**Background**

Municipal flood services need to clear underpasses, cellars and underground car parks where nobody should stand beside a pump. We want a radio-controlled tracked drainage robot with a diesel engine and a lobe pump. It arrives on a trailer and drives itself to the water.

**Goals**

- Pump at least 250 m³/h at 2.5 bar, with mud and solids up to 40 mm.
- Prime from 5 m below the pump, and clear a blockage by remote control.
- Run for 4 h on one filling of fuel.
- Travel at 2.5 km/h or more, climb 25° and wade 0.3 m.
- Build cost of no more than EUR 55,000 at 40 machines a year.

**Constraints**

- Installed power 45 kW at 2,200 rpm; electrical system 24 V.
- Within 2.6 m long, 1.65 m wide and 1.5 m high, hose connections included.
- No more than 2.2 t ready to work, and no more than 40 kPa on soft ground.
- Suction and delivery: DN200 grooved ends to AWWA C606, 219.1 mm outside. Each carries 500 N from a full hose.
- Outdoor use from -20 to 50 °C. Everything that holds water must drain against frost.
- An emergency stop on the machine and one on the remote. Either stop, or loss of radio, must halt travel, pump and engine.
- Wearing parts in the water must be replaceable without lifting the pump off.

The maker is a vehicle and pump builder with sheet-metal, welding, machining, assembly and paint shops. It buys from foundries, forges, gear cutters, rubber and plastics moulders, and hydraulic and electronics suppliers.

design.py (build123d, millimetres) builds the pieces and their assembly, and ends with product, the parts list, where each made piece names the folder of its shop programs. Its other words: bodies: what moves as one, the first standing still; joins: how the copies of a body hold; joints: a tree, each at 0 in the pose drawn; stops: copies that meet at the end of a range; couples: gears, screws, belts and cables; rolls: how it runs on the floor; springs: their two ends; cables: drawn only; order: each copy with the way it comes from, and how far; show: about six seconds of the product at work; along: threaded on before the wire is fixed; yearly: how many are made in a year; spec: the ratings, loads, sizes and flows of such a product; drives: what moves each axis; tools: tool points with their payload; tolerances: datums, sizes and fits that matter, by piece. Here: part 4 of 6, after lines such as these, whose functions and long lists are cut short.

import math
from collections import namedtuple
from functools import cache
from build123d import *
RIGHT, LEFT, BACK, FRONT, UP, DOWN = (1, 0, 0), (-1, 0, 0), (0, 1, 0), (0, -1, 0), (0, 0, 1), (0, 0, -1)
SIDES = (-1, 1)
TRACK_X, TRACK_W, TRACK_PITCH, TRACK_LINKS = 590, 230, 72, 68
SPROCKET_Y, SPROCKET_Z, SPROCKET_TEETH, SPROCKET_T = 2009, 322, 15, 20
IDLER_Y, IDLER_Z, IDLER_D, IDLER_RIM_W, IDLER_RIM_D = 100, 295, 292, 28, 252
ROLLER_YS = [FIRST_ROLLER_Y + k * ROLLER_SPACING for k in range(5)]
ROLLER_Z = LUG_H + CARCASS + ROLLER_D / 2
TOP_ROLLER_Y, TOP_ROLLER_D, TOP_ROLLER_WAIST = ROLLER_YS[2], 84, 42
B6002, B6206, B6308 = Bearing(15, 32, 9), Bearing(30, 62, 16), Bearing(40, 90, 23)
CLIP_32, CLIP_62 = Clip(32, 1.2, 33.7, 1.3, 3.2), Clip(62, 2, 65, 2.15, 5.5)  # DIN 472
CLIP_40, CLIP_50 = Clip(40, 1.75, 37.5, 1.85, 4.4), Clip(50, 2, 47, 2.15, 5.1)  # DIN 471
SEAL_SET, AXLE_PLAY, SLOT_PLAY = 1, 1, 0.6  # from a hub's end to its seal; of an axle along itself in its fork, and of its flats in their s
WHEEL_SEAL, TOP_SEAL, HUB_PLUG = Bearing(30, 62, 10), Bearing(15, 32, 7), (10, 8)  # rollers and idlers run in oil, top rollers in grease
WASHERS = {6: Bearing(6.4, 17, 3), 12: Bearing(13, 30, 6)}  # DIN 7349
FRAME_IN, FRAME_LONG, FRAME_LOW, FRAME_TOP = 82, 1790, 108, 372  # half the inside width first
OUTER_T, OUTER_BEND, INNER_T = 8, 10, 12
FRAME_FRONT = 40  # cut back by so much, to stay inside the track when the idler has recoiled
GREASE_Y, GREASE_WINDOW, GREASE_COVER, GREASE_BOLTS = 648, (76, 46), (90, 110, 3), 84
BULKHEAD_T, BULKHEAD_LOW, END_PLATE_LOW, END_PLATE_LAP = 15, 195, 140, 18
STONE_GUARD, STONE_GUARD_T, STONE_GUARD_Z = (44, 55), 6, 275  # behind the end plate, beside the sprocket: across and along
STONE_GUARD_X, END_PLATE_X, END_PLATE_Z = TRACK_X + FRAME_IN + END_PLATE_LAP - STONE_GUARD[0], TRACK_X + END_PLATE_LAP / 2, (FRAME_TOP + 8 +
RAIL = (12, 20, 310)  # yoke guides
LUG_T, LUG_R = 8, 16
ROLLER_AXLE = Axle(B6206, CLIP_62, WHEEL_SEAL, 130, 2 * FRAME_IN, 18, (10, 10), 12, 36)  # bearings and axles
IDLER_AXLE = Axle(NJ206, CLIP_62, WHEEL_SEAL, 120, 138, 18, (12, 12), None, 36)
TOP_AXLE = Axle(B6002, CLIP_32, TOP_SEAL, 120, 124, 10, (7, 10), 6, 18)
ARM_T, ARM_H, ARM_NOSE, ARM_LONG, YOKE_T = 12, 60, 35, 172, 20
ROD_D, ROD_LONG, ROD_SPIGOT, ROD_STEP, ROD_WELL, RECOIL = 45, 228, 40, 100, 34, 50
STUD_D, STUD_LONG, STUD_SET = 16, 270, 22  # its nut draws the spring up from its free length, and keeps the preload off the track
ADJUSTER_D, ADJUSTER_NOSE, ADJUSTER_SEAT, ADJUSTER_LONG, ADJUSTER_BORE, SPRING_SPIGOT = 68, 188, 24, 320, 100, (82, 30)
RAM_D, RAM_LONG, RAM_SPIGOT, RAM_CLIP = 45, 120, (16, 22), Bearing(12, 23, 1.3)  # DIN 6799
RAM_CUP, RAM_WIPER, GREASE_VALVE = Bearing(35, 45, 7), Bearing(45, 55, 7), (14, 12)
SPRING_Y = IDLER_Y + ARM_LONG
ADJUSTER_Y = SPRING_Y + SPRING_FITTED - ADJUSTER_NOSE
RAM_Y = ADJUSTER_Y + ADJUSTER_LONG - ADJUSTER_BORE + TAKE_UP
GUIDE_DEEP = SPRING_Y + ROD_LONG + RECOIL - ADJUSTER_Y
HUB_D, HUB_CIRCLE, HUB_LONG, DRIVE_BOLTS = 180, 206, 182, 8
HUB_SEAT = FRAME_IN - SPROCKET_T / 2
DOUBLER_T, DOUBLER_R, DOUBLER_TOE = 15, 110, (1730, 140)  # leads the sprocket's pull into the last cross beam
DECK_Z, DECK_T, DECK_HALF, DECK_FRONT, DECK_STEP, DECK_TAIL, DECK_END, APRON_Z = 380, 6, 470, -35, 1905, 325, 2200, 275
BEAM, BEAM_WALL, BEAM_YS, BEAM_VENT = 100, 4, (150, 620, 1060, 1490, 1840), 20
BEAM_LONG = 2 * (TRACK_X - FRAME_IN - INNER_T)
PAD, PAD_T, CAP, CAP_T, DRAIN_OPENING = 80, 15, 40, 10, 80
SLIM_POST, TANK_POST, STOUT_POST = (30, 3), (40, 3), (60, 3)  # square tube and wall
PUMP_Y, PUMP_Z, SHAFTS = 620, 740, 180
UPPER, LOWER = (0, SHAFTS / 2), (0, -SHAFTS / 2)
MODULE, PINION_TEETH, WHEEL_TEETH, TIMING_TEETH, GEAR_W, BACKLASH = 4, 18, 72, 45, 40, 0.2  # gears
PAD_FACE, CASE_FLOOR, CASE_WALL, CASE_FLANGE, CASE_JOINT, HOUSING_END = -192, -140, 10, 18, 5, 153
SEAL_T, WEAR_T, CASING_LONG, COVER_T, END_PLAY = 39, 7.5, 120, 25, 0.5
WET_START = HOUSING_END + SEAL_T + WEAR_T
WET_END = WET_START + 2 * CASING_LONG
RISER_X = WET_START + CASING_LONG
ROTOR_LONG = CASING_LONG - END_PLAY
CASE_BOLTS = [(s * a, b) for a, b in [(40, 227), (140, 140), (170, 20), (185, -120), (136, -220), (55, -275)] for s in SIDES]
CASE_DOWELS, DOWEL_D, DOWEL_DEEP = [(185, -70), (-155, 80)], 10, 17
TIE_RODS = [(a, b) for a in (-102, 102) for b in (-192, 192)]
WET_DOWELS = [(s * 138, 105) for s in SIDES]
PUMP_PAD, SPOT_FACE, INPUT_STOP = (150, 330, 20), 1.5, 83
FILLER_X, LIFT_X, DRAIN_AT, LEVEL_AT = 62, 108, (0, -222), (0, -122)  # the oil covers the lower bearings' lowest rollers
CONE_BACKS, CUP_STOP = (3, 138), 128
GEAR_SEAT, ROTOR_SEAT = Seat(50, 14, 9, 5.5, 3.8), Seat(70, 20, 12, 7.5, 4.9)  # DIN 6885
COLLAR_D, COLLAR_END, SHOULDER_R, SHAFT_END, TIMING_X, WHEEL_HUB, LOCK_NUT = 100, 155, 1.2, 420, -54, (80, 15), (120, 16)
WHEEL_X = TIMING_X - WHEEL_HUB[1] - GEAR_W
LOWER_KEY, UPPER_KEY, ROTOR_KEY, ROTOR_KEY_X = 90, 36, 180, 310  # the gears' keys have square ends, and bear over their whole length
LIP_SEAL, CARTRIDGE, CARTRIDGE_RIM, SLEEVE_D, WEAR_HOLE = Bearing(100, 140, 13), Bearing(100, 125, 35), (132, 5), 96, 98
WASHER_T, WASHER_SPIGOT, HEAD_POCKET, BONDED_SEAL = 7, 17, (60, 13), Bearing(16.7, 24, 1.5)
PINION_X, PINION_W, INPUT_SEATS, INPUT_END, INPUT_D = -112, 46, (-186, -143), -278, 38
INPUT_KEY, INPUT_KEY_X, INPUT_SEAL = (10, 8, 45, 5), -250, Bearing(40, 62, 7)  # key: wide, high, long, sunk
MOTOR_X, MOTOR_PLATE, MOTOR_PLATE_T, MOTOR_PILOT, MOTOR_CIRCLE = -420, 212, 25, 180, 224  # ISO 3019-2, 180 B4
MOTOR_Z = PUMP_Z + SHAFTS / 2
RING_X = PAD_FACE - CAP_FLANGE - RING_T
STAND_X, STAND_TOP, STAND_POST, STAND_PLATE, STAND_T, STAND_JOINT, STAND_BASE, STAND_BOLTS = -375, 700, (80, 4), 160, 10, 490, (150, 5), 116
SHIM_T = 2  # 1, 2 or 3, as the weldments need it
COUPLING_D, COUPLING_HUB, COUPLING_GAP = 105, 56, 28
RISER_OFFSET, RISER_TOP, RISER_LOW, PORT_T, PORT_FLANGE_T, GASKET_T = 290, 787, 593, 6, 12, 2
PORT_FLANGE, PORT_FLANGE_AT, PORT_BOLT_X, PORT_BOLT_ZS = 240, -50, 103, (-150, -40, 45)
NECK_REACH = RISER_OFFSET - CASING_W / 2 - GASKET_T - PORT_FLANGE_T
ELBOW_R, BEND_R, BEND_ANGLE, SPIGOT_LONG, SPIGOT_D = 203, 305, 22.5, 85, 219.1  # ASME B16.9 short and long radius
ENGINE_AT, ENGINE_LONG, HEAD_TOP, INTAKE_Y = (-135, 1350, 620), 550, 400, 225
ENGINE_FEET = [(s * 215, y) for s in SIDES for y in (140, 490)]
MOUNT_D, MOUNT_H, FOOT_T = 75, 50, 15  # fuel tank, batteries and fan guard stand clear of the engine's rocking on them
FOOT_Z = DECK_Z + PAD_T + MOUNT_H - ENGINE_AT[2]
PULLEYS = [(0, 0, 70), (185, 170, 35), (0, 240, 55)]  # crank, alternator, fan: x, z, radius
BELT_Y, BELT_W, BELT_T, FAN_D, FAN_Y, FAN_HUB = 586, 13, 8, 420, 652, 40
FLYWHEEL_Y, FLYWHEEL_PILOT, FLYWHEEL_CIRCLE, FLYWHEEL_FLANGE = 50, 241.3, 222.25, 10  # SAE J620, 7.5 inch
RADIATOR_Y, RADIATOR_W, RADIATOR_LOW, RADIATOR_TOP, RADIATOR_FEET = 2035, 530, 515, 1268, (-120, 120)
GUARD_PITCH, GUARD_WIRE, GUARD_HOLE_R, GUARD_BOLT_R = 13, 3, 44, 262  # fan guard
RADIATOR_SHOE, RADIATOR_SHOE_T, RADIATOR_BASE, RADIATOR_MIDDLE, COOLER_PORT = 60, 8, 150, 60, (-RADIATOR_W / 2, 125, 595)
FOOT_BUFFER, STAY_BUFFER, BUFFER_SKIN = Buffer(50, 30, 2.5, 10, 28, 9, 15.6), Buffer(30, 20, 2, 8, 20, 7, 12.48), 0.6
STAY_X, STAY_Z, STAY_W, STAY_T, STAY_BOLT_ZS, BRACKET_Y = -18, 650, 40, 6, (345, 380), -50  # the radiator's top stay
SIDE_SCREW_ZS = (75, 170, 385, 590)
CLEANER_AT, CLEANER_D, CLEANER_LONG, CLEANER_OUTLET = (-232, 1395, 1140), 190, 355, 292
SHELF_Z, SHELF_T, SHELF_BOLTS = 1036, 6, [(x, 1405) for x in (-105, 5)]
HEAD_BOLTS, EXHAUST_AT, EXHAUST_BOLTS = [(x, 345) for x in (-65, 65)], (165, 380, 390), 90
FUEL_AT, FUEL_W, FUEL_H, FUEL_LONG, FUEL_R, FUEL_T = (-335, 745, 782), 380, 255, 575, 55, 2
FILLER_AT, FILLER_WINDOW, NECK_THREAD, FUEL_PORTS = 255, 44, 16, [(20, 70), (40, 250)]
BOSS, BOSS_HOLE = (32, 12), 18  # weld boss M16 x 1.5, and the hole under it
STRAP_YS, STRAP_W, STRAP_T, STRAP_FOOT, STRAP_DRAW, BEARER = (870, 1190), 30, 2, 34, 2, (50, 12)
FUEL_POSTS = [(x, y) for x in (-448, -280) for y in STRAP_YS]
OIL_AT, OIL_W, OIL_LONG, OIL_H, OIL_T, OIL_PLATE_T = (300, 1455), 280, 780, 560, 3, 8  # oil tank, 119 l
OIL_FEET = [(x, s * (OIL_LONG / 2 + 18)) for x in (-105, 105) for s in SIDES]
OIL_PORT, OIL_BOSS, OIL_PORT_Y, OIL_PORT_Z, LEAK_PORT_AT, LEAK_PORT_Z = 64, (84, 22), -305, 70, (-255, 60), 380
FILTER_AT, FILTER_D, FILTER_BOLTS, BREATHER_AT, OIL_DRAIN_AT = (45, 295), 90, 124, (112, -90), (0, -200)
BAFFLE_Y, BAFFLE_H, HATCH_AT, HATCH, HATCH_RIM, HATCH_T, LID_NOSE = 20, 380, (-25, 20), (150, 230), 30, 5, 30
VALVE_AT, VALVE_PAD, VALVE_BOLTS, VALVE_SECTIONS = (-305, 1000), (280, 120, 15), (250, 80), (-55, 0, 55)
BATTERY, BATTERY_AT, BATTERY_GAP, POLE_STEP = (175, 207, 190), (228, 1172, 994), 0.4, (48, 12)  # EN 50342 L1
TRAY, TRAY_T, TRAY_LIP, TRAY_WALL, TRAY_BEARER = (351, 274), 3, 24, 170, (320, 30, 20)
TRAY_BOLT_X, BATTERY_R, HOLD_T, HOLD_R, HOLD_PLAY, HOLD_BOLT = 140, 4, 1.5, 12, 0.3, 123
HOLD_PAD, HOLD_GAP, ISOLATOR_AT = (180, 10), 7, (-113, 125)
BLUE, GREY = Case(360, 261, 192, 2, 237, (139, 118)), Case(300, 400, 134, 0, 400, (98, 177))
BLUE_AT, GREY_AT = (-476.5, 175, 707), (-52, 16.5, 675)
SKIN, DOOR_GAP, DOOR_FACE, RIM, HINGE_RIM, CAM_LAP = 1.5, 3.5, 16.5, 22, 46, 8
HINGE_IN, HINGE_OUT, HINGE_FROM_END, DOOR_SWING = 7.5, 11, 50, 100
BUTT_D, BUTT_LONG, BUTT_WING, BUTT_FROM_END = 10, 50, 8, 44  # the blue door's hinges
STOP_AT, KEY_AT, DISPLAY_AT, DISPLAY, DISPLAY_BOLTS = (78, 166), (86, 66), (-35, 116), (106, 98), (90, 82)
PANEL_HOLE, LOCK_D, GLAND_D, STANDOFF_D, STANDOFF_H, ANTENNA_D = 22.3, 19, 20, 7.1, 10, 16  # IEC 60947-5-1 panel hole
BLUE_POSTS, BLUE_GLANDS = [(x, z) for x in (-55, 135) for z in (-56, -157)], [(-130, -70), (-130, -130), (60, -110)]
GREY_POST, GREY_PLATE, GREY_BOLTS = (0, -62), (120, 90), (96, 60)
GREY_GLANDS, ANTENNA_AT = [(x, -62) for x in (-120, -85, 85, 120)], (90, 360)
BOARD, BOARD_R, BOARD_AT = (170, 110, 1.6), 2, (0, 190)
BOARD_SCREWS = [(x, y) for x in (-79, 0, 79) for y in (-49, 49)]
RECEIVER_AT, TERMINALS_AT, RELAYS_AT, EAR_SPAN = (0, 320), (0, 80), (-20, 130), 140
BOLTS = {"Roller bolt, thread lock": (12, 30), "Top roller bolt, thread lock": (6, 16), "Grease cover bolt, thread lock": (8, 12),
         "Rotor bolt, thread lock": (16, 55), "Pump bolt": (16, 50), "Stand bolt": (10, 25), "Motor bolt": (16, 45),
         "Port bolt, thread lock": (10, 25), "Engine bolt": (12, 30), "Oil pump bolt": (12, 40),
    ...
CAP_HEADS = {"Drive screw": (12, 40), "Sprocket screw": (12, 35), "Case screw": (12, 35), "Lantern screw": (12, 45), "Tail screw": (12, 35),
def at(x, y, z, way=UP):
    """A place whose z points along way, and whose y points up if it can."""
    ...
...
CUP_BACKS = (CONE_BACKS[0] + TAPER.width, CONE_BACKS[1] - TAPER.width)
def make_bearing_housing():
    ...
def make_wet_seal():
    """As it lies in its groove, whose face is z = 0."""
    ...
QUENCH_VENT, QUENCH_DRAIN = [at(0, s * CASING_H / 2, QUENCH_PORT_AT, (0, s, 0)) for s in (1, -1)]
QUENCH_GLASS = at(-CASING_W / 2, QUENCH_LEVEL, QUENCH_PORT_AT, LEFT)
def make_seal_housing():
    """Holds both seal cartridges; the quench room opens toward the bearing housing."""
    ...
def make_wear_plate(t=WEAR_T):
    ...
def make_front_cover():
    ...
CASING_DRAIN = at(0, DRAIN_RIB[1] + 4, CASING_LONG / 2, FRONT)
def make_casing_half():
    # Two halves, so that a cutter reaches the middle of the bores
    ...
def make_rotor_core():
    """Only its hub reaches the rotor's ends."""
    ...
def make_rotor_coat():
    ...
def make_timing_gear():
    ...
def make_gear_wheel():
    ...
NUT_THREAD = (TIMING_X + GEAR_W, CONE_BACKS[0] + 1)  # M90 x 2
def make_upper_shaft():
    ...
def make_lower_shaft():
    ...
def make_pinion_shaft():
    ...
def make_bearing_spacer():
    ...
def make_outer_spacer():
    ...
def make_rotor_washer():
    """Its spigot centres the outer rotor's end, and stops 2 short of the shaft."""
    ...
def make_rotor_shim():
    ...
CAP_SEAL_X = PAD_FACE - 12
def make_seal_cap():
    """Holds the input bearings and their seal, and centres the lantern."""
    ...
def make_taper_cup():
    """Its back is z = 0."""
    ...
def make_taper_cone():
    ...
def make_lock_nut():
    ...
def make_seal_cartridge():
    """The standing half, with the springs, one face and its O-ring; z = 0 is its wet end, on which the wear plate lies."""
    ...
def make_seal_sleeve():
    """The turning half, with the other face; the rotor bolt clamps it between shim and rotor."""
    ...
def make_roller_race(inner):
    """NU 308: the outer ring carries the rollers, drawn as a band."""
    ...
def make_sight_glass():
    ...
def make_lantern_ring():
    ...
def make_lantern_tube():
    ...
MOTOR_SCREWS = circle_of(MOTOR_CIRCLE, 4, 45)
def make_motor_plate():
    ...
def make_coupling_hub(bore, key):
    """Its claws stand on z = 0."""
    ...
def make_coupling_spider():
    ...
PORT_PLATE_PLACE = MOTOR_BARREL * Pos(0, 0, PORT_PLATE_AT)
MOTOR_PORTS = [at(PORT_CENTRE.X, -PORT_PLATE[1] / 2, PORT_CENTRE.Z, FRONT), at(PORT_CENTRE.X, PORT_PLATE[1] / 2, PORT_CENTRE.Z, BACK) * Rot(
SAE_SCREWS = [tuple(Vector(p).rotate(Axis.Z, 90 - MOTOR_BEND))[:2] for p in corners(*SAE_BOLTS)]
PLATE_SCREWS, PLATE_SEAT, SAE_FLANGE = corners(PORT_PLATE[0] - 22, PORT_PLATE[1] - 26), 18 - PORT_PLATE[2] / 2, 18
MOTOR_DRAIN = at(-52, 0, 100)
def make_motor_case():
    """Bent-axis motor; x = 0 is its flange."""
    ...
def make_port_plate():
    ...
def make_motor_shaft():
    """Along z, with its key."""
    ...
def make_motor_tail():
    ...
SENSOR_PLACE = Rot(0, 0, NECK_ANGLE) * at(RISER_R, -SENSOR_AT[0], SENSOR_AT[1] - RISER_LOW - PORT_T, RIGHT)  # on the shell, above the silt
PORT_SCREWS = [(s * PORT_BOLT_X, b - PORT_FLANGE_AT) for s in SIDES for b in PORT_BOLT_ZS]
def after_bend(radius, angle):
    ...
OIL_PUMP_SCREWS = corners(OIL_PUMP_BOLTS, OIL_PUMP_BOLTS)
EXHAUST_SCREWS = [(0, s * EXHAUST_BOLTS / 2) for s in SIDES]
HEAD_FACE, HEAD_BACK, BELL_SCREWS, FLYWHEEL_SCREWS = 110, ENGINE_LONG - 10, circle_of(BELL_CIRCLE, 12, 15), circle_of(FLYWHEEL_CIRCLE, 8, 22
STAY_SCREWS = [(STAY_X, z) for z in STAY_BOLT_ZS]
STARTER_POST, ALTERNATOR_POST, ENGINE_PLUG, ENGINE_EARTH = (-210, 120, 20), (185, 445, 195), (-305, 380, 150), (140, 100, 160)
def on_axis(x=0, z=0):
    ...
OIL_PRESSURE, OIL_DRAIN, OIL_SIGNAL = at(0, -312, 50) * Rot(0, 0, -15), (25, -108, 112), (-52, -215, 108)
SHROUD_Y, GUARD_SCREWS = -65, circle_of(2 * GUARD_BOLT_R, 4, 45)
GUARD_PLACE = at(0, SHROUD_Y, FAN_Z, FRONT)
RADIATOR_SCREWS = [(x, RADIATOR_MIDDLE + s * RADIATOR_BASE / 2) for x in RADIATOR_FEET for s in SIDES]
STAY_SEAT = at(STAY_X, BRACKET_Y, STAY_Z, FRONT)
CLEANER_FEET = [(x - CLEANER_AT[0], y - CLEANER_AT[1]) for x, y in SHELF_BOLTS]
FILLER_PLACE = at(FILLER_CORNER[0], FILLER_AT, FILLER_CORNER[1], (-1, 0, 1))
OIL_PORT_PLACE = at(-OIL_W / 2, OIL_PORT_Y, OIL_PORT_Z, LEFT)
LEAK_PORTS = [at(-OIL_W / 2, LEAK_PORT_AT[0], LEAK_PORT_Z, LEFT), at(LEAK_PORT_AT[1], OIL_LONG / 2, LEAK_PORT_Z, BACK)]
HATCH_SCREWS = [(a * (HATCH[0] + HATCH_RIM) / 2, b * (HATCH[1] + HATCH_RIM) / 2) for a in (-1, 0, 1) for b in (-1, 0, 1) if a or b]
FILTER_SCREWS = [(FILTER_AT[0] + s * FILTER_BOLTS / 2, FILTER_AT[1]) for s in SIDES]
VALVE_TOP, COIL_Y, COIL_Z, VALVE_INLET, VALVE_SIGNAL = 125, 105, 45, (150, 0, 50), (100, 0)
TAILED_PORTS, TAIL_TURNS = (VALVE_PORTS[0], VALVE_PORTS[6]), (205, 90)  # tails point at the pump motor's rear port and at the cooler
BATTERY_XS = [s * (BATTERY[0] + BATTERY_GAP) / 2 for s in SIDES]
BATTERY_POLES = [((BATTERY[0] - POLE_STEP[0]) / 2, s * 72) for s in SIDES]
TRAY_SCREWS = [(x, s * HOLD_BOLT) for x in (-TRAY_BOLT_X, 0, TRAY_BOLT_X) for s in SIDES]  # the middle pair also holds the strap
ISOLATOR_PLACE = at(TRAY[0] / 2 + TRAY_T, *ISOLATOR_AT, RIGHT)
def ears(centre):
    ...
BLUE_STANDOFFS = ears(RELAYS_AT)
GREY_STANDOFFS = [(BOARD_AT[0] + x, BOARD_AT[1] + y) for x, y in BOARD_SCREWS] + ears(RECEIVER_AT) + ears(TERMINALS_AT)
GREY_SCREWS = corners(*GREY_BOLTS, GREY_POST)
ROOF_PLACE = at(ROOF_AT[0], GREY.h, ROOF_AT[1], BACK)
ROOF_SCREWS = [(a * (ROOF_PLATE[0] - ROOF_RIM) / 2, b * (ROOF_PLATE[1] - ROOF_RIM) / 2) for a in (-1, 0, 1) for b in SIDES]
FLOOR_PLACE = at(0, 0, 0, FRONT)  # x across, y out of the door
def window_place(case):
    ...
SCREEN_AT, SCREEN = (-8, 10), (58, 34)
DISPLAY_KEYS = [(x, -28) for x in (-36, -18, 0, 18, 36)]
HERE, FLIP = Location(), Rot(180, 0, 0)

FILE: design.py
TRACKS = [Pos(s * TRACK_X, 0, 0) for s in SIDES]
DRIVES = [at(s * (TRACK_X - FRAME_IN), SPROCKET_Y, SPROCKET_Z, (s, 0, 0)) for s in SIDES]
HUBS = [drive * Rot(0, 0, 90 + s * (TRACK_ANGLES[-1] - 90)) for s, drive in zip(SIDES, DRIVES)]
IDLERS = [track * at(0, IDLER_Y, IDLER_Z, RIGHT) for track in TRACKS]
ROLLERS = [track * at(-s * AXLE_PLAY / 2, y, ROLLER_Z, RIGHT) for s, track in zip(SIDES, TRACKS) for y in ROLLER_YS]
TOP_FORKS = [track * at(0, TOP_ROLLER_Y, TOP_ROLLER_Z, RIGHT) for track in TRACKS]
TOP_ROLLERS = [fork * Pos(0, 0, -s * AXLE_PLAY / 2) for s, fork in zip(SIDES, TOP_FORKS)]
GREASE_COVERS = [at(s * (TRACK_X + FRAME_IN + OUTER_T), GREASE_Y, IDLER_Z, (s, 0, 0)) for s in SIDES]

PUMP = at(0, PUMP_Y, PUMP_Z, RIGHT)
AXES = [PUMP * Pos(*centre) * Rot(0, 0, 90) for centre in (LOWER, UPPER)]
INPUT = AXES[1] * Rot(0, 0, 180 / PINION_TEETH)
MOTOR = Pos(MOTOR_X, PUMP_Y, MOTOR_Z)
RISERS = [Pos(RISER_X, PUMP_Y + s * RISER_OFFSET, 0) * Rot(0, 0, -90 * s) for s in SIDES]
PORTS = [riser * at(NECK_REACH, 0, PUMP_Z + PORT_FLANGE_AT, RIGHT) for riser in RISERS]
ELBOWS = [Pos(RISER_X, PUMP_Y + s * RISER_OFFSET, RISER_TOP) * Rot(0, 0, 45 * (s - 1)) for s in SIDES]
BENDS = [elbow * after_bend(ELBOW_R, 90) for elbow in ELBOWS]
SPIGOTS = [bend * after_bend(BEND_R, BEND_ANGLE) for bend in BENDS]

ENGINE, CLEANER, FUEL = Pos(*ENGINE_AT), Pos(*CLEANER_AT), Pos(*FUEL_AT)
RADIATOR, OIL_TANK = Pos(ENGINE_AT[0], RADIATOR_Y, RADIATOR_LOW), Pos(*OIL_AT, DECK_Z + PAD_T)
OIL_LID = OIL_TANK * Pos(0, 0, 2 * OIL_PLATE_T + OIL_H)
OIL_WALLS, OIL_HATCH = OIL_TANK * Pos(0, 0, OIL_PLATE_T), OIL_LID * Pos(*HATCH_AT)
VALVE, BATTERY_TRAY = Pos(*VALVE_AT, DECK_Z + VALVE_PAD[2]), Pos(*BATTERY_AT)
BATTERIES = [BATTERY_TRAY * Pos(x, 0, 0) * Rot(0, 0, a) for x, a in zip(BATTERY_XS, (180, 0))]
MOUNTS = [ENGINE * Pos(x, y, FOOT_Z - MOUNT_H) for x, y in ENGINE_FEET]
BLUE_BOX, CABINET = at(*BLUE_AT, LEFT), at(*GREY_AT, FRONT)
BOXES = [(BLUE_BOX, BLUE), (CABINET, GREY)]
BUTTS = [BLUE_BOX * at(-(BLUE.w + BUTT_D) / 2, y, DOOR_GAP / 2, FRONT) for y in (BLUE.door_low + BUTT_FROM_END, BLUE.door_high - BUTT_FROM_END)]
HINGES = [CABINET * at(HINGE_IN - GREY.w / 2, y, HINGE_OUT, FRONT) for y in (GREY.door_low + HINGE_FROM_END, GREY.door_high - HINGE_FROM_END)]
HINGE_PIECES, ROOF = [("Butt foot", "Butt leaf"), ("Hinge foot", "Hinge leaf")], CABINET * ROOF_PLACE
LOCKS = [box * Pos(*case.lock, DOOR_FACE) for box, case in BOXES]
STOP, KEY_SWITCH, PANEL = [BLUE_BOX * Pos(*p, DOOR_FACE) for p in (STOP_AT, KEY_AT, DISPLAY_AT)]
GLANDS = [box * FLOOR_PLACE * Pos(*p) for box, spots in ((BLUE_BOX, BLUE_GLANDS), (CABINET, GREY_GLANDS)) for p in spots]
BLUE_BACK, CABINET_BACK = [box * Pos(0, 0, STANDOFF_H - case.deep) for box, case in BOXES]
ANTENNA = CABINET * Pos(*ANTENNA_AT, -GREY.deep) * FLIP


def spread(place, spots, z=0, turned=HERE):
    return [place * Pos(a, b, z) * turned for a, b in spots]


def ends(middles, z):
    """Both ends of each wheel, z from its middle and pointing outward."""
    return [middle * turned * Pos(0, 0, z) for middle in middles for turned in (FLIP, HERE)]


def along(axes, *zs, turned=HERE):
    return [axis * Pos(0, 0, z) * turned for axis in axes for z in zs]


def outboard(wheels):
    """The wheels' places, with z pointing away from the machine."""
    return [wheel * Rot(0, 180 * (wheel.position.X < 0), 0) for wheel in wheels]


def axle_washers(wheels, axle, inner_t):
    """The inboard one clamps the fork on the axle's shoulder; the outboard one lies on the axle's end, clear of the fork."""
    reach = axle_shoulder(axle)
    return [place for wheel in outboard(wheels) for place in (wheel * FLIP * Pos(0, 0, reach + inner_t), wheel * Pos(0, 0, reach + axle.stubs[1]))]


def on_recoil(y):
    return [track * at(0, y, IDLER_Z, BACK) * Rot(0, 0, 90 + 90 * s) for s, track in zip(SIDES, TRACKS)]


def on_deck(places):
    return [Pos(p.position.X, p.position.Y, DECK_Z) for p in places]


def keyed(axis, z, d, sunk):
    return axis * at(d / 2 - sunk, 0, z, RIGHT) * Rot(0, 0, 90)


def box_sides(box, case):
    return [box * Plane((x, 0, 0), UP, LEFT).location for x in (SKIN - case.w / 2, case.w / 2)]


def within(places, deep=SKIN):
    """On the other face of the sheet, pointing the other way."""
    return along(places, -deep, turned=FLIP)


ROLLER_WASHERS, TOP_WASHERS = axle_washers(ROLLERS, ROLLER_AXLE, INNER_T), axle_washers(TOP_ROLLERS, TOP_AXLE, LUG_T)
YOKE_ARMS = along(IDLERS, -IDLER_AXLE.span / 2 - ARM_T, IDLER_AXLE.span / 2)
BLUE_BOLTS = spread(BLUE_BOX * FLOOR_PLACE, BLUE_POSTS)
RADIATOR_PADS = spread(RADIATOR, [(x, RADIATOR_MIDDLE) for x in RADIATOR_FEET], -FOOT_BUFFER.high - PAD_T)
STONE_GUARDS = [at(s * STONE_GUARD_X, FRAME_LONG + BULKHEAD_T, STONE_GUARD_Z, BACK) * Rot(0, 0, 90 + 90 * s) for s in SIDES]
BUFFERS, OIL_BOLTS = spread(RADIATOR, RADIATOR_SCREWS, -FOOT_BUFFER.high), spread(OIL_TANK, OIL_FEET, OIL_PLATE_T)
BEARERS = [Pos(FUEL_AT[0], y, FUEL_AT[2]) for y in STRAP_YS]
FUEL_BOSSES = spread(FUEL, FUEL_PORTS, FUEL_H)
SUCTION, CRANK, PUMP_TAIL = OIL_WALLS * OIL_PORT_PLACE, ENGINE * on_axis(), ENGINE * OIL_PRESSURE
SHELF_FACE = ENGINE * at(0, HEAD_FACE - SHELF_T, 0, FRONT)
STAND = Pos(STAND_X, PUMP_Y, 0)
MOTOR_TAILS = [MOTOR * port for port in MOTOR_PORTS]
DRAIN_TAIL, COOLER_ELBOW = MOTOR * MOTOR_DRAIN, RADIATOR * at(*COOLER_PORT, LEFT) * Rot(0, 0, -90)
VALVE_TAILS = [VALVE * Pos(*port, VALVE_TOP) * Rot(0, 0, angle) for port, angle in zip(TAILED_PORTS, TAIL_TURNS)]

FUEL_TAILS = along(FUEL_BOSSES, BOSS[1])
TRANSMITTERS = [riser * Pos(0, 0, RISER_LOW + PORT_T) * SENSOR_PLACE * Pos(0, 0, BOSS[1]) for riser in RISERS]
PORT_DRAINS = [riser * at(0, 0, RISER_LOW - BOSS[1], DOWN) for riser in RISERS]
CASINGS, SEAL_HOUSING = [PUMP * Pos(0, 0, WET_START), PUMP * Pos(0, 0, WET_END) * Rot(0, 180, 0)], PUMP * Pos(0, 0, HOUSING_END)
LEAK_TEES = [OIL_WALLS * port * Pos(0, 0, BOSS[1]) for port in LEAK_PORTS]
STARTER_STUD, GUARD = ENGINE * at(*STARTER_POST, FRONT), RADIATOR * GUARD_PLACE
STUD_FUSES = STARTER_STUD * Pos(0, 0, -10)
ISOLATOR, FILTER = BATTERY_TRAY * ISOLATOR_PLACE, OIL_LID * Pos(*FILTER_AT) * Rot(0, 0, -90)
POLES = [battery * Pos(x, y, BATTERY[2] - POLE_STEP[1]) * Rot(0, 0, 180 * (y < 0)) for battery in BATTERIES for x, y in BATTERY_POLES]
RELAYS, DRIVER_BOARD, RECEIVER, TERMINALS = BLUE_BACK * Pos(*RELAYS_AT), *[CABINET_BACK * Pos(*p) for p in (BOARD_AT, RECEIVER_AT, TERMINALS_AT)]

PLACES = {
    "Inner plate": [at(s * BEAM_LONG / 2 + (s - 1) * INNER_T / 2, 0, 0, RIGHT) for s in SIDES],
    "Doubler": [at(s * BEAM_LONG / 2 - (s + 1) * DOUBLER_T / 2, 0, 0, RIGHT) for s in SIDES],
    "Near outer plate": TRACKS[:1],
    "Far outer plate": TRACKS[1:],
    "Bulkhead": [track * at(0, RAM_Y + RAM_LONG, IDLER_Z, BACK) for track in TRACKS],
    "End plate": [at(-END_PLATE_X, FRAME_LONG, END_PLATE_Z, BACK), at(END_PLATE_X, FRAME_LONG + BULKHEAD_T, END_PLATE_Z, FRONT)],
    "Stone guard": STONE_GUARDS,
    "Stone guard bolt, thread lock": [place for guard in STONE_GUARDS for place in spread(guard, STONE_SCREWS, STONE_GUARD_T)],
    "Rail": [p for start in on_recoil(FRAME_FRONT + 5) for p in spread(start, corners(2 * FRAME_IN - RAIL[0], ARM_H + RAIL[1] + 1))],
    "Roller lug": along(TOP_FORKS, -TOP_AXLE.span / 2 - LUG_T, TOP_AXLE.span / 2),
    "Cross beam": [at(-BEAM_LONG / 2, y, DECK_Z - DECK_T - BEAM / 2, RIGHT) for y in BEAM_YS],
    "Runner": [at(ENGINE_AT[0] + x, RUNNER_Y, DECK_Z - DECK_T - STOUT_POST[0] / 2, BACK) for x in RADIATOR_FEET],
    "Deck": [HERE],
    "Pad": on_deck(MOUNTS + OIL_BOLTS),
    "Radiator pad": RADIATOR_PADS,
    "Pump pad": [Pos(PUMP_PAD_X, PUMP_Y, DECK_Z)],
    "Valve pad": on_deck([VALVE]),
    "Stand base": on_deck([STAND]),
    "Stand lid": along([STAND], STAND_JOINT - STAND_T),
    "Radiator post": on_deck(RADIATOR_PADS),
    "Box post": on_deck(BLUE_BOLTS),
    "Post cap": BLUE_BOLTS,
    "Tank post": spread(HERE, FUEL_POSTS, DECK_Z),
    "Tank bearer": along(BEARERS, -BEARER[1]),
    "Cabinet post": on_deck([CABINET * FLOOR_PLACE * Pos(*GREY_POST)]),
    "Cabinet plate": [CABINET * FLOOR_PLACE * Pos(*GREY_POST)],
    "Ram": on_recoil(RAM_Y),
    "Ram seal": on_recoil(RAM_Y + RAM_GROOVE[0] + 1),
    "Ram clip": [track * at(0, RAM_Y + RAM_CLIP_AT, IDLER_Z, BACK) for track in TRACKS],
    "Adjuster": on_recoil(ADJUSTER_Y),
    "Ram wiper": on_recoil(ADJUSTER_Y + ADJUSTER_LONG - RAM_WIPER.width),
    "Recoil stud, thread lock": on_recoil(ADJUSTER_Y + GUIDE_DEEP + STUD_SET),
    "Recoil nut": along(on_recoil(SPRING_Y), ROD_STEP, turned=FLIP),
    "Grease valve": [p * VALVE_PLACE for p in on_recoil(ADJUSTER_Y)],
    "Recoil spring": on_recoil(SPRING_Y),
    "Yoke plate": on_recoil(SPRING_Y - YOKE_T),
    "Yoke rod": on_recoil(SPRING_Y),
    "Yoke arm": YOKE_ARMS,
    "Idler": IDLERS,
    "Idler axle": along(IDLERS, 0, turned=Rot(0, 0, 90)),
    "Axle pin": [arm * AXLE_PIN_PLACE for arm in YOKE_ARMS],
    "Roller": ROLLERS,
    "Roller axle": ROLLERS,
    "Idler bearing inner ring": ends(IDLERS, bearing_z(IDLER_AXLE)),
    "Idler bearing outer ring": ends(IDLERS, bearing_z(IDLER_AXLE)),
    "Wheel bearing inner ring": ends(ROLLERS, bearing_z(ROLLER_AXLE)),
    "Wheel bearing outer ring": ends(ROLLERS, bearing_z(ROLLER_AXLE)),
    "Wheel circlip": ends(IDLERS, bearing_end(IDLER_AXLE)) + ends(ROLLERS, bearing_end(ROLLER_AXLE)),
    "Wheel seal": [p for wheels, axle in ((IDLERS, IDLER_AXLE), (ROLLERS, ROLLER_AXLE)) for p in ends(wheels, axle.hub / 2 - SEAL_SET - WHEEL_SEAL.width)],
    "Wheel plug": [idler * IDLER_PLUG for idler in IDLERS] + [roller * ROLLER_PLUG for roller in ROLLERS],
    "Roller washer": ROLLER_WASHERS,
    "Roller bolt, thread lock": along(ROLLER_WASHERS, WASHERS[12].width),
    "Top roller": TOP_ROLLERS,
    "Top axle": outboard(TOP_ROLLERS),
    "Top bearing inner ring": ends(TOP_ROLLERS, bearing_z(TOP_AXLE)),
    "Top bearing outer ring": ends(TOP_ROLLERS, bearing_z(TOP_AXLE)),
    "Top circlip": ends(TOP_ROLLERS, bearing_end(TOP_AXLE)),
    "Top seal": ends(TOP_ROLLERS, TOP_AXLE.hub / 2 - SEAL_SET - TOP_SEAL.width),
    "Top washer": TOP_WASHERS,
    "Top roller bolt, thread lock": along(TOP_WASHERS, WASHERS[6].width),
    "Grease cover": GREASE_COVERS,
    "Grease cover bolt, thread lock": [p for cover in GREASE_COVERS for p in spread(cover, [(0, s * GREASE_BOLTS / 2) for s in SIDES], GREASE_COVER[2])],
    "Drive case": DRIVES,
    "Drive hub": HUBS,
    "Drive screw": [p for drive in DRIVES for p in spread(drive, DRIVE_SCREWS, -INNER_T - DOUBLER_T, FLIP)],
    "Sprocket": along(HUBS, HUB_SEAT),
    "Sprocket screw": [p for hub in HUBS for p in spread(hub, circle_of(HUB_CIRCLE, DRIVE_BOLTS), HUB_SEAT + SPROCKET_T)],
    "Track": TRACKS,

    "Bearing housing": [PUMP],
    "Taper cup": along(AXES, CUP_BACKS[0], turned=FLIP) + along(AXES, CUP_BACKS[1]),
    "Taper cone": along(AXES, CUP_BACKS[0], turned=FLIP) + along(AXES, CUP_BACKS[1]),
    "Lower shaft": AXES[:1],
    "Upper shaft": AXES[1:],
    "Lock nut": along(AXES, CONE_BACKS[0] - LOCK_NUT[1]),
    "Lower key": [keyed(AXES[0], NUT_THREAD[0] - LOWER_KEY / 2, GEAR_SEAT.d, GEAR_SEAT.sunk)],
    "Upper key": [keyed(AXES[1], NUT_THREAD[0] - UPPER_KEY / 2, GEAR_SEAT.d, GEAR_SEAT.sunk)],
    "Timing gear": along(AXES, TIMING_X),
    "Gear wheel": along(AXES[:1], WHEEL_X),
    "Gear circlip": [axis * Pos(0, 0, z - CLIP_50.t) for axis, z in zip(AXES, (WHEEL_X, TIMING_X))],
    "Gear case": [PUMP],
    "Dowel": spread(PUMP, CASE_DOWELS, CASE_JOINT - 15) + spread(PUMP, WET_DOWELS, RISER_X - 15),
    "Case screw": spread(PUMP, CASE_BOLTS, FLANGE_SEAT, FLIP),
    "Oil plug": spread(PUMP, [DRAIN_AT, LEVEL_AT], CASE_FLOOR + SPOT_FACE, FLIP),
    "Case plug": [PUMP * CASE_PLUG],
    "Vent plug": [PUMP * at(0, HOUSING_TOP, FILLER_X, BACK)],
    "Eye bolt": [PUMP * at(0, HOUSING_TOP, LIFT_X, BACK) * Rot(0, 0, -45)],
    "Pinion shaft": [INPUT],
    "Input bearing inner ring": along([INPUT], INPUT_SEATS[0]),
    "Input bearing outer ring": along([INPUT], INPUT_SEATS[0]),
    "Pinion bearing inner ring": along([INPUT], INPUT_SEATS[1]),
    "Pinion bearing outer ring": along([INPUT], INPUT_SEATS[1]),
    "Outer spacer": along([INPUT], INPUT_SEATS[0] + B6308.width),
    "Bearing spacer": along([INPUT], INPUT_SEATS[0] + B6308.width),
    "Input circlip": along([INPUT], INPUT_SEATS[0] - CLIP_40.t),
    "Input key": [keyed(INPUT, INPUT_KEY_X, INPUT_D, INPUT_KEY[3])],
    "Seal cap": [PUMP * Pos(*UPPER)],
    "Input seal": along([INPUT], CAP_SEAL_X),
    "Long dowel": spread(PUMP, WET_DOWELS, HOUSING_END - 12),
    "Seal housing": [SEAL_HOUSING],
    "Quench vent": [SEAL_HOUSING * QUENCH_VENT],
    "Sight glass": [SEAL_HOUSING * QUENCH_GLASS],
    "Small plug": [SEAL_HOUSING * QUENCH_DRAIN, *PORT_DRAINS],
    "Lip seal": along(AXES, HOUSING_END, turned=FLIP),
    "Rotor shim": along(AXES, COLLAR_END),
    "Seal cartridge": along(AXES, HOUSING_END + SEAL_T),
    "Seal sleeve": along(AXES, HOUSING_END + SEAL_T),
    "Wear plate": along([PUMP], WET_START - WEAR_T, WET_END),
    "Wet seal": [PUMP * Pos(0, 0, z) * turned for start in (WET_START - WEAR_T, WET_END) for z, turned in ((start, HERE), (start + WEAR_T, FLIP))],
    "Casing half": CASINGS,
    "Drain plug": [casing * CASING_DRAIN for casing in CASINGS] + [OIL_TANK * at(*OIL_DRAIN_AT, 0, DOWN)],
    "Rotor key": [keyed(axis, ROTOR_KEY_X, ROTOR_SEAT.d, ROTOR_SEAT.sunk) for axis in AXES],
    "Rotor core": along(AXES, RISER_X - ROTOR_LONG, RISER_X),
    "Rotor coat": along(AXES, RISER_X - ROTOR_LONG, RISER_X),
    "Rotor washer": along(AXES, RISER_X + ROTOR_LONG),
    "Bonded seal": along(AXES, RISER_X + ROTOR_LONG + WASHER_T),
    "Rotor bolt, thread lock": along(AXES, RISER_X + ROTOR_LONG + WASHER_T + BONDED_SEAL.width),
    "Short dowel": spread(PUMP, WET_DOWELS, WET_END - DOWEL_DEEP),  # they centre the outer wear plate round the rotor washers
    "Front cover": along([PUMP], WET_END + WEAR_T),
    "Tie rod": spread(PUMP, TIE_RODS, WET_END + WEAR_T + COVER_T + 25),
    "Tie nut": spread(PUMP, TIE_RODS, WET_END + WEAR_T + COVER_T),
    "Pump bolt": spread(HERE, PUMP_BOLTS, DECK_Z - DECK_T, FLIP),
    "Pump hub": along([INPUT], INPUT_END, turned=FLIP),
    "Spider": along([INPUT], INPUT_END - COUPLING_GAP),
    "Motor hub": along([INPUT], INPUT_END - COUPLING_GAP, turned=Rot(0, 0, 45)),
    "Lantern ring": spread(PUMP, [UPPER], RING_X),
    "Lantern tube": spread(PUMP, [UPPER], MOTOR_X + MOTOR_PLATE_T),
    "Motor plate": spread(PUMP, [UPPER], MOTOR_X),
    "Stand top": along([STAND], STAND_TOP - STAND_T),
    "Stand post": along([STAND], STAND_JOINT + SHIM_T + STAND_T),
    "Stand plate": along([STAND], STAND_JOINT + SHIM_T),
    "Stand shim": along([STAND], STAND_JOINT),
    "Lantern screw": spread(PUMP, CAP_SCREWS, RING_X, FLIP),
    "Stand bolt": spread(STAND, corners(STAND_BOLTS, STAND_BOLTS), STAND_JOINT + SHIM_T + STAND_T),
    "Pump motor": [MOTOR],
    "Port plate": [MOTOR],
    "Port plate screw": spread(MOTOR * PORT_PLATE_PLACE, PLATE_SCREWS, PLATE_SEAT),
    "Motor shaft": along([INPUT], MOTOR_X, turned=Rot(0, 0, 45)),
    "Motor bolt": spread(PUMP * Pos(*UPPER), MOTOR_SCREWS, MOTOR_X - 22, FLIP),
    "Motor tail": [*MOTOR_TAILS, PUMP_TAIL],
    "Tail screw": [p for tail in [*MOTOR_TAILS, PUMP_TAIL] for p in spread(tail, SAE_SCREWS, SAE_FLANGE)],
    "Drain tail": [DRAIN_TAIL],
    "Port flange": PORTS,
    "Port gasket": along(PORTS, PORT_FLANGE_T),
    "Port floor": along(RISERS, RISER_LOW),
    "Port shell": along(RISERS, RISER_LOW + PORT_T),
    "Port lid": along(RISERS, RISER_TOP - PORT_T),
    "Elbow": ELBOWS,
    "Bend": BENDS,
    "Spigot": SPIGOTS,
    "Port bolt, thread lock": [p for port in PORTS for p in spread(port, PORT_SCREWS, 0, FLIP)],
    "Port boss": along(TRANSMITTERS + PORT_DRAINS, -BOSS[1]),
    "Pressure transmitter": TRANSMITTERS,

    "Mount foot": MOUNTS,
    "Mount rubber": MOUNTS,
    "Mount top": MOUNTS,
    "Engine": [ENGINE],
    "Starter": [ENGINE],
    "Stud fuses": [STUD_FUSES],
    "Alternator": [ENGINE],
    "Oil filter": [ENGINE],
    "Crankshaft": [CRANK],
    "Belt guard": [ENGINE],
    "Flywheel flange": [CRANK],
    "Flywheel rubber": [CRANK],
    "Splined hub": [CRANK],
    "Flywheel bolt, thread lock": spread(CRANK, FLYWHEEL_SCREWS, FLYWHEEL_Y - FLYWHEEL_FLANGE, FLIP),
    "Bell plate": [CRANK],
    "Bell bolt": spread(CRANK, BELL_SCREWS, 0, FLIP),
    "Alternator pulley": [ENGINE * on_axis(*PULLEYS[1][:2])],
    "Fan": [ENGINE * on_axis(*PULLEYS[2][:2])],
    "Fan belt": [ENGINE * Pos(0, BELT_Y, 0)],
    "Engine bolt": along(MOUNTS, MOUNT_H + FOOT_T),
    "Oil pump": [ENGINE],
    "Oil pump shaft": [CRANK],
    "Oil pump bolt": spread(ENGINE * at(0, 0, 0, FRONT), OIL_PUMP_SCREWS, 20),
    "Radiator": [RADIATOR],
    "Oil cooler": [RADIATOR],
    "Fan guard": [GUARD * Rot(0, 0, a) for a in (180, 0)],
    "Guard bolt, thread lock": spread(GUARD, GUARD_SCREWS, GUARD_WIRE),
    "Cooler tail": [COOLER_ELBOW],
    "Side screw": [RADIATOR * at(s * (RADIATOR_W / 2 - 11), -12, z, FRONT) for s in SIDES for z in SIDE_SCREW_ZS],
    "Buffer foot": BUFFERS,
    "Buffer rubber": BUFFERS,
    "Buffer top": BUFFERS,
    "Radiator bolt, thread lock": along(BUFFERS, FOOT_BUFFER.high + RADIATOR_SHOE_T),
    "Stay buffer foot": [RADIATOR * STAY_SEAT],
    "Stay buffer rubber": [RADIATOR * STAY_SEAT],
    "Stay buffer top": [RADIATOR * STAY_SEAT],
    "Radiator stay": [Pos(ENGINE_AT[0] + STAY_X, 0, 0)],
    "Stay bolt, thread lock": along([RADIATOR * STAY_SEAT], STAY_BUFFER.high + STAY_T),
    "Foot bolt, thread lock": OIL_BOLTS,
    "Cleaner shelf": [HERE],
    "Shelf bolt, thread lock": spread(SHELF_FACE, HEAD_BOLTS) + spread(ENGINE * at(0, HEAD_BACK, 0, FRONT), STAY_SCREWS, -STAY_T, FLIP),
    "Air cleaner": [CLEANER],
    "Cleaner knob": [CLEANER * at(0, 0, 0, LEFT)],
    "Cleaner buckle": [CLEANER * at(x, -CLEANER_D / 2 - 1, 0, FRONT) for x, y in CLEANER_FEET],
    "Cleaner bolt, thread lock": spread(HERE, SHELF_BOLTS, SHELF_Z - SHELF_T, FLIP),
    "Silencer": [ENGINE * Pos(*EXHAUST_AT)],
    "Silencer bolt": spread(ENGINE * Pos(*EXHAUST_AT), EXHAUST_SCREWS, 10),
    "Fuel shell": [FUEL],
    "Fuel end": [FUEL * at(0, y, FUEL_H / 2, BACK) for y in (FUEL_T, FUEL_LONG - 2 * FUEL_T)],
    "Fuel boss": FUEL_BOSSES,
    "Filler neck": [FUEL * FILLER_PLACE],
    "Filler cap": [FUEL * FILLER_PLACE],
    "Fuel tail": FUEL_TAILS,
    "Tank strap": BEARERS,
    "Strap bolt, thread lock": [p for bearer in BEARERS for p in spread(bearer, [(s * STRAP_BOLT, 0) for s in SIDES], STRAP_DRAW + STRAP_T)],
    "Oil floor": [OIL_TANK],
    "Outer wall": [OIL_WALLS],
    "Inner wall": [OIL_WALLS],
    "Baffle": [OIL_WALLS * at(0, BAFFLE_Y, 0, FRONT)],
    "Oil lid": along([OIL_LID], -OIL_PLATE_T),
    "Tray bearer": spread(BATTERY_TRAY, [(0, s * HOLD_BOLT) for s in SIDES], -TRAY_T - TRAY_BEARER[2]),
    "Hatch gasket": [OIL_HATCH],
    "Hatch": along([OIL_HATCH], GASKET_T),
    "Hatch bolt, thread sealant": spread(OIL_HATCH, HATCH_SCREWS, GASKET_T + HATCH_T),
    "Oil boss": [SUCTION],
    "Leak boss": along(LEAK_TEES, -BOSS[1]),
    "Leak tee": LEAK_TEES,
    "Suction strainer": along([SUCTION], OIL_BOSS[1]),
    "Return filter": [FILTER],
    "Filter bolt, thread sealant": spread(OIL_LID, FILTER_SCREWS, 10),
    "Breather": [OIL_LID * Pos(*BREATHER_AT)],
    "Valve bank": [VALVE],
    "Valve bolt": spread(VALVE, corners(*VALVE_BOLTS), 12),
    "Valve tail": VALVE_TAILS,
    "Battery tray": [BATTERY_TRAY],
    "Tray bolt, thread lock": [BATTERY_TRAY * Pos(x, y, 0 if x else HOLD_T) for x, y in TRAY_SCREWS],
    "Isolator": [ISOLATOR],
    "Isolator key": [ISOLATOR],
    "Isolator bolt": spread(ISOLATOR, [(0, s * 30) for s in SIDES], -TRAY_T, FLIP),
    "Battery": BATTERIES,
    "Pole cover": POLES,
    "Battery strap": [BATTERY_TRAY * Rot(0, 0, 90)],
    "Battery pad": along([BATTERY_TRAY], BATTERY[2] + HOLD_GAP - HOLD_PAD[1]),

    "Blue body": [BLUE_BOX],
    "Blue side": box_sides(BLUE_BOX, BLUE),
    "Blue frame": [BLUE_BOX],
    "Blue lip": [BLUE_BOX * window_place(BLUE) * Rot(0, 0, a) for a in (0, 180)],
    "Blue seal": [BLUE_BOX],
    "Blue door": [BLUE_BOX],
    "Cabinet body": [CABINET],
    "Cabinet side": box_sides(CABINET, GREY),
    "Cabinet frame": [CABINET],
    "Cabinet lip": [CABINET * window_place(GREY) * Rot(0, 0, a) for a in (0, 180)],
    "Cabinet seal": [CABINET],
    "Cabinet door": [CABINET],
    "Box bolt, thread lock": within(BLUE_BOLTS + spread(CABINET * FLOOR_PLACE, GREY_SCREWS)),
    "Roof gasket": [ROOF],
    "Roof plate": along([ROOF], GASKET_T),
    "Butt foot": BUTTS,
    "Butt leaf": BUTTS,
    "Hinge foot": HINGES,
    "Hinge leaf": HINGES,
    "Lock barrel": LOCKS[:1],
    "Lock cam": LOCKS[:1],
    "Door key": LOCKS[:1],
    "Handle barrel": LOCKS[1:],
    "Handle cam": LOCKS[1:],
    "Lock ring": within(LOCKS),
    "Stop button": [STOP],
    "Stop button head": [STOP],
    "Stop contacts": [STOP],
    "Key switch": [KEY_SWITCH],
    "Switch contacts": [KEY_SWITCH],
    "Panel ring": within([STOP, KEY_SWITCH]),
    "Engine controller": [PANEL],
    "Screen": spread(PANEL, [SCREEN_AT], 9),
    "Panel key": spread(PANEL, DISPLAY_KEYS, 9),
    "Gland": GLANDS,
    "Gland nut": within(GLANDS),
    "Standoff": spread(BLUE_BACK, BLUE_STANDOFFS, -STANDOFF_H) + spread(CABINET_BACK, GREY_STANDOFFS, -STANDOFF_H) + spread(ROOF, ROOF_SCREWS, 0, FLIP),
    "Relay block": [RELAYS],
    "Driver board": [DRIVER_BOARD],
    "Radio receiver": [RECEIVER],
    "Terminal block": [TERMINALS],
    "Panel screw": within(spread(PANEL, corners(*DISPLAY_BOLTS))) + spread(RELAYS, ears((0, 0)), 2) + spread(DRIVER_BOARD, BOARD_SCREWS, BOARD[2]) + spread(RECEIVER,
            ears((0, 0)), 2) + spread(TERMINALS, ears((0, 0)), 2) + spread(ROOF, ROOF_SCREWS, GASKET_T + SKIN),
    "Antenna": [ANTENNA],
    "Antenna nut": within([ANTENNA]),
}


def placed(piece, name):
    return [place * piece for place in PLACES[name]]


if __name__ == "__main__":
    assembly = Compound(children=[
        *placed(make_inner_plate(), "Inner plate"),  # Inner plate
        *placed(make_doubler(), "Doubler"),  # Doubler
        *placed(make_near_outer_plate(), "Near outer plate"),  # Near outer plate
        *placed(make_far_outer_plate(), "Far outer plate"),  # Far outer plate
        *placed(make_bulkhead(), "Bulkhead"),  # Bulkhead
        *placed(make_end_plate(), "End plate"),  # End plate
        *placed(make_stone_guard(), "Stone guard"),  # Stone guard
        *placed(make_bolt(*BOLTS["Stone guard bolt, thread lock"]), "Stone guard bolt, thread lock"),  # Stone guard bolt, thread lock
        *placed(make_rail(), "Rail"),  # Rail
        *placed(make_roller_lug(), "Roller lug"),  # Roller lug
        *placed(make_cross_beam(), "Cross beam"),  # Cross beam
        *placed(make_runner(), "Runner"),  # Runner
        *placed(make_deck(), "Deck"),  # Deck
        *placed(make_pad(), "Pad"),  # Pad

        *placed(make_radiator_pad(), "Radiator pad"),  # Radiator pad
        *placed(make_pump_pad(), "Pump pad"),  # Pump pad
        *placed(make_valve_pad(), "Valve pad"),  # Valve pad
        *placed(make_stand_base(), "Stand base"),  # Stand base
        *placed(make_stand_lid(), "Stand lid"),  # Stand lid
        *placed(make_radiator_post(), "Radiator post"),  # Radiator post
        *placed(make_box_post(), "Box post"),  # Box post
        *placed(make_post_cap(), "Post cap"),  # Post cap
        *placed(make_tank_post(), "Tank post"),  # Tank post
        *placed(make_tank_bearer(), "Tank bearer"),  # Tank bearer
        *placed(make_cabinet_post(), "Cabinet post"),  # Cabinet post
        *placed(make_cabinet_plate(), "Cabinet plate"),  # Cabinet plate
        *placed(make_ram(), "Ram"),  # Ram
        *placed(make_cup_seal(), "Ram seal"),  # Ram seal
        *placed(make_ram_clip(), "Ram clip"),  # Ram clip
        *placed(make_adjuster(), "Adjuster"),  # Adjuster
        *placed(make_wiper(), "Ram wiper"),  # Ram wiper
        *placed(make_threaded_rod(STUD_D, STUD_LONG), "Recoil stud, thread lock"),  # Recoil stud, thread lock
        *placed(make_recoil_nut(), "Recoil nut"),  # Recoil nut
        *placed(make_grease_valve(), "Grease valve"),  # Grease valve
        *placed(make_recoil_spring(), "Recoil spring"),  # Recoil spring
        *placed(make_yoke_plate(), "Yoke plate"),  # Yoke plate
        *placed(make_yoke_rod(), "Yoke rod"),  # Yoke rod
        *placed(make_yoke_arm(), "Yoke arm"),  # Yoke arm
        *placed(make_idler(), "Idler"),  # Idler
        *placed(make_idler_axle(), "Idler axle"),  # Idler axle
        *placed(make_spring_pin(), "Axle pin"),  # Axle pin
        *placed(make_roller(), "Roller"),  # Roller
        *placed(make_roller_axle(), "Roller axle"),  # Roller axle
        *placed(make_lipped_race(True), "Idler bearing inner ring"),  # Idler bearing inner ring
        *placed(make_lipped_race(False), "Idler bearing outer ring"),  # Idler bearing outer ring
        *placed(make_race(B6206, True), "Wheel bearing inner ring"),  # Wheel bearing inner ring
        *placed(make_race(B6206, False), "Wheel bearing outer ring"),  # Wheel bearing outer ring
        *placed(make_circlip(CLIP_62), "Wheel circlip"),  # Wheel circlip
        *placed(make_cassette_seal(), "Wheel seal"),  # Wheel seal
        *placed(make_hub_plug(), "Wheel plug"),  # Wheel plug
        *placed(ring(*WASHERS[12]), "Roller washer"),  # Roller washer
        *placed(make_bolt(*BOLTS["Roller bolt, thread lock"]), "Roller bolt, thread lock"),  # Roller bolt, thread lock
        *placed(make_top_roller(), "Top roller"),  # Top roller
        *placed(make_top_axle(), "Top axle"),  # Top axle
        *placed(make_race(B6002, True), "Top bearing inner ring"),  # Top bearing inner ring
        *placed(make_race(B6002, False), "Top bearing outer ring"),  # Top bearing outer ring
        *placed(make_circlip(CLIP_32), "Top circlip"),  # Top circlip
        *placed(make_lip_seal(TOP_SEAL), "Top seal"),  # Top seal
        *placed(ring(*WASHERS[6]), "Top washer"),  # Top washer
        *placed(make_bolt(*BOLTS["Top roller bolt, thread lock"]), "Top roller bolt, thread lock"),  # Top roller bolt, thread lock
        *placed(make_grease_cover(), "Grease cover"),  # Grease cover
        *placed(make_bolt(*BOLTS["Grease cover bolt, thread lock"]), "Grease cover bolt, thread lock"),  # Grease cover bolt, thread lock
        *placed(make_drive_case(), "Drive case"),  # Drive case
        *placed(make_drive_hub(), "Drive hub"),  # Drive hub
        *placed(make_cap_screw(*CAP_HEADS["Drive screw"]), "Drive screw"),  # Drive screw
        *placed(make_sprocket(), "Sprocket"),  # Sprocket
        *placed(make_cap_screw(*CAP_HEADS["Sprocket screw"]), "Sprocket screw"),  # Sprocket screw
        *placed(make_track(), "Track"),  # Track
        *placed(make_bearing_housing(), "Bearing housing"),  # Bearing housing
        *placed(make_taper_cup(), "Taper cup"),  # Taper cup
        *placed(make_taper_cone(), "Taper cone"),  # Taper cone
        *placed(make_lower_shaft(), "Lower shaft"),  # Lower shaft
        *placed(make_upper_shaft(), "Upper shaft"),  # Upper shaft
        *placed(make_lock_nut(), "Lock nut"),  # Lock nut
        *placed(make_key(*GEAR_SEAT[1:3], LOWER_KEY, Rectangle), "Lower key"),  # Lower key
        *placed(make_key(*GEAR_SEAT[1:3], UPPER_KEY, Rectangle), "Upper key"),  # Upper key
        *placed(make_timing_gear(), "Timing gear"),  # Timing gear
        *placed(make_gear_wheel(), "Gear wheel"),  # Gear wheel
        *placed(make_circlip(CLIP_50), "Gear circlip"),  # Gear circlip
        *placed(make_gear_case(), "Gear case"),  # Gear case
        *placed(make_pin(DOWEL_D, 30), "Dowel"),  # Dowel
        *placed(make_cap_screw(*CAP_HEADS["Case screw"]), "Case screw"),  # Case screw
        *placed(make_plug(24, 29, 22, 14), "Oil plug"),  # Oil plug
        *placed(make_taper_plug(), "Case plug"),  # Case plug
        *placed(make_vent_plug(24, 29, 22, 14), "Vent plug"),  # Vent plug
        *placed(make_eye_bolt(), "Eye bolt"),  # Eye bolt
        *placed(make_pinion_shaft(), "Pinion shaft"),  # Pinion shaft
        *placed(make_race(B6308, True), "Input bearing inner ring"),  # Input bearing inner ring
        *placed(make_race(B6308, False), "Input bearing outer ring"),  # Input bearing outer ring
        *placed(make_roller_race(True), "Pinion bearing inner ring"),  # Pinion bearing inner ring
        *placed(make_roller_race(False), "Pinion bearing outer ring"),  # Pinion bearing outer ring
        *placed(make_outer_spacer(), "Outer spacer"),  # Outer spacer
        *placed(make_bearing_spacer(), "Bearing spacer"),  # Bearing spacer
        *placed(make_circlip(CLIP_40), "Input circlip"),  # Input circlip
        *placed(make_key(*INPUT_KEY[:3]), "Input key"),  # Input key
        *placed(make_seal_cap(), "Seal cap"),  # Seal cap
        *placed(make_lip_seal(INPUT_SEAL), "Input seal"),  # Input seal
        *placed(make_pin(DOWEL_D, 70), "Long dowel"),  # Long dowel
        *placed(make_seal_housing(), "Seal housing"),  # Seal housing
        *placed(make_vent_plug(16, 21, 17, 12), "Quench vent"),  # Quench vent
        *placed(make_sight_glass(), "Sight glass"),  # Sight glass
        *placed(make_plug(16, 21, 17, 12), "Small plug"),  # Small plug
        *placed(make_lip_seal(LIP_SEAL), "Lip seal"),  # Lip seal
        *placed(make_rotor_shim(), "Rotor shim"),  # Rotor shim
        *placed(make_seal_cartridge(), "Seal cartridge"),  # Seal cartridge
        *placed(make_seal_sleeve(), "Seal sleeve"),  # Seal sleeve
        *placed(make_wear_plate(), "Wear plate"),  # Wear plate
        *placed(make_wet_seal(), "Wet seal"),  # Wet seal
        *placed(make_casing_half(), "Casing half"),  # Casing half
        *placed(make_plug(24, 29, 22, 14), "Drain plug"),  # Drain plug
        *placed(make_key(*ROTOR_SEAT[1:3], ROTOR_KEY), "Rotor key"),  # Rotor key
        *placed(make_rotor_core(), "Rotor core"),  # Rotor core
        *placed(make_rotor_coat(), "Rotor coat"),  # Rotor coat
        *placed(make_rotor_washer(), "Rotor washer"),  # Rotor washer
        *placed(ring(*BONDED_SEAL), "Bonded seal"),  # Bonded seal
        *placed(make_bolt(*BOLTS["Rotor bolt, thread lock"]), "Rotor bolt, thread lock"),  # Rotor bolt, thread lock
        *placed(make_pin(DOWEL_D, 24), "Short dowel"),  # Short dowel
        *placed(make_front_cover(), "Front cover"),  # Front cover
        *placed(make_threaded_rod(20, 370), "Tie rod"),  # Tie rod
        *placed(make_nut(20), "Tie nut"),  # Tie nut
        *placed(make_bolt(*BOLTS["Pump bolt"]), "Pump bolt"),  # Pump bolt
        *placed(make_coupling_hub(INPUT_D, INPUT_KEY[0]), "Pump hub"),  # Pump hub
        *placed(make_coupling_spider(), "Spider"),  # Spider
        *placed(make_coupling_hub(40, 12), "Motor hub"),  # Motor hub
        *placed(make_lantern_ring(), "Lantern ring"),  # Lantern ring
        *placed(make_lantern_tube(), "Lantern tube"),  # Lantern tube
        *placed(make_motor_plate(), "Motor plate"),  # Motor plate
        *placed(make_stand_top(), "Stand top"),  # Stand top
        *placed(make_stand_post(), "Stand post"),  # Stand post
        *placed(make_stand_plate(), "Stand plate"),  # Stand plate
        *placed(make_stand_shim(), "Stand shim"),  # Stand shim
        *placed(make_cap_screw(*CAP_HEADS["Lantern screw"]), "Lantern screw"),  # Lantern screw
        *placed(make_bolt(*BOLTS["Stand bolt"]), "Stand bolt"),  # Stand bolt
        *placed(make_motor_case(), "Pump motor"),  # Pump motor
        *placed(make_port_plate(), "Port plate"),  # Port plate
        *placed(make_cap_screw(*CAP_HEADS["Port plate screw"]), "Port plate screw"),  # Port plate screw
        *placed(make_motor_shaft(), "Motor shaft"),  # Motor shaft
        *placed(make_bolt(*BOLTS["Motor bolt"]), "Motor bolt"),  # Motor bolt
        *placed(make_motor_tail(), "Motor tail"),  # Motor tail
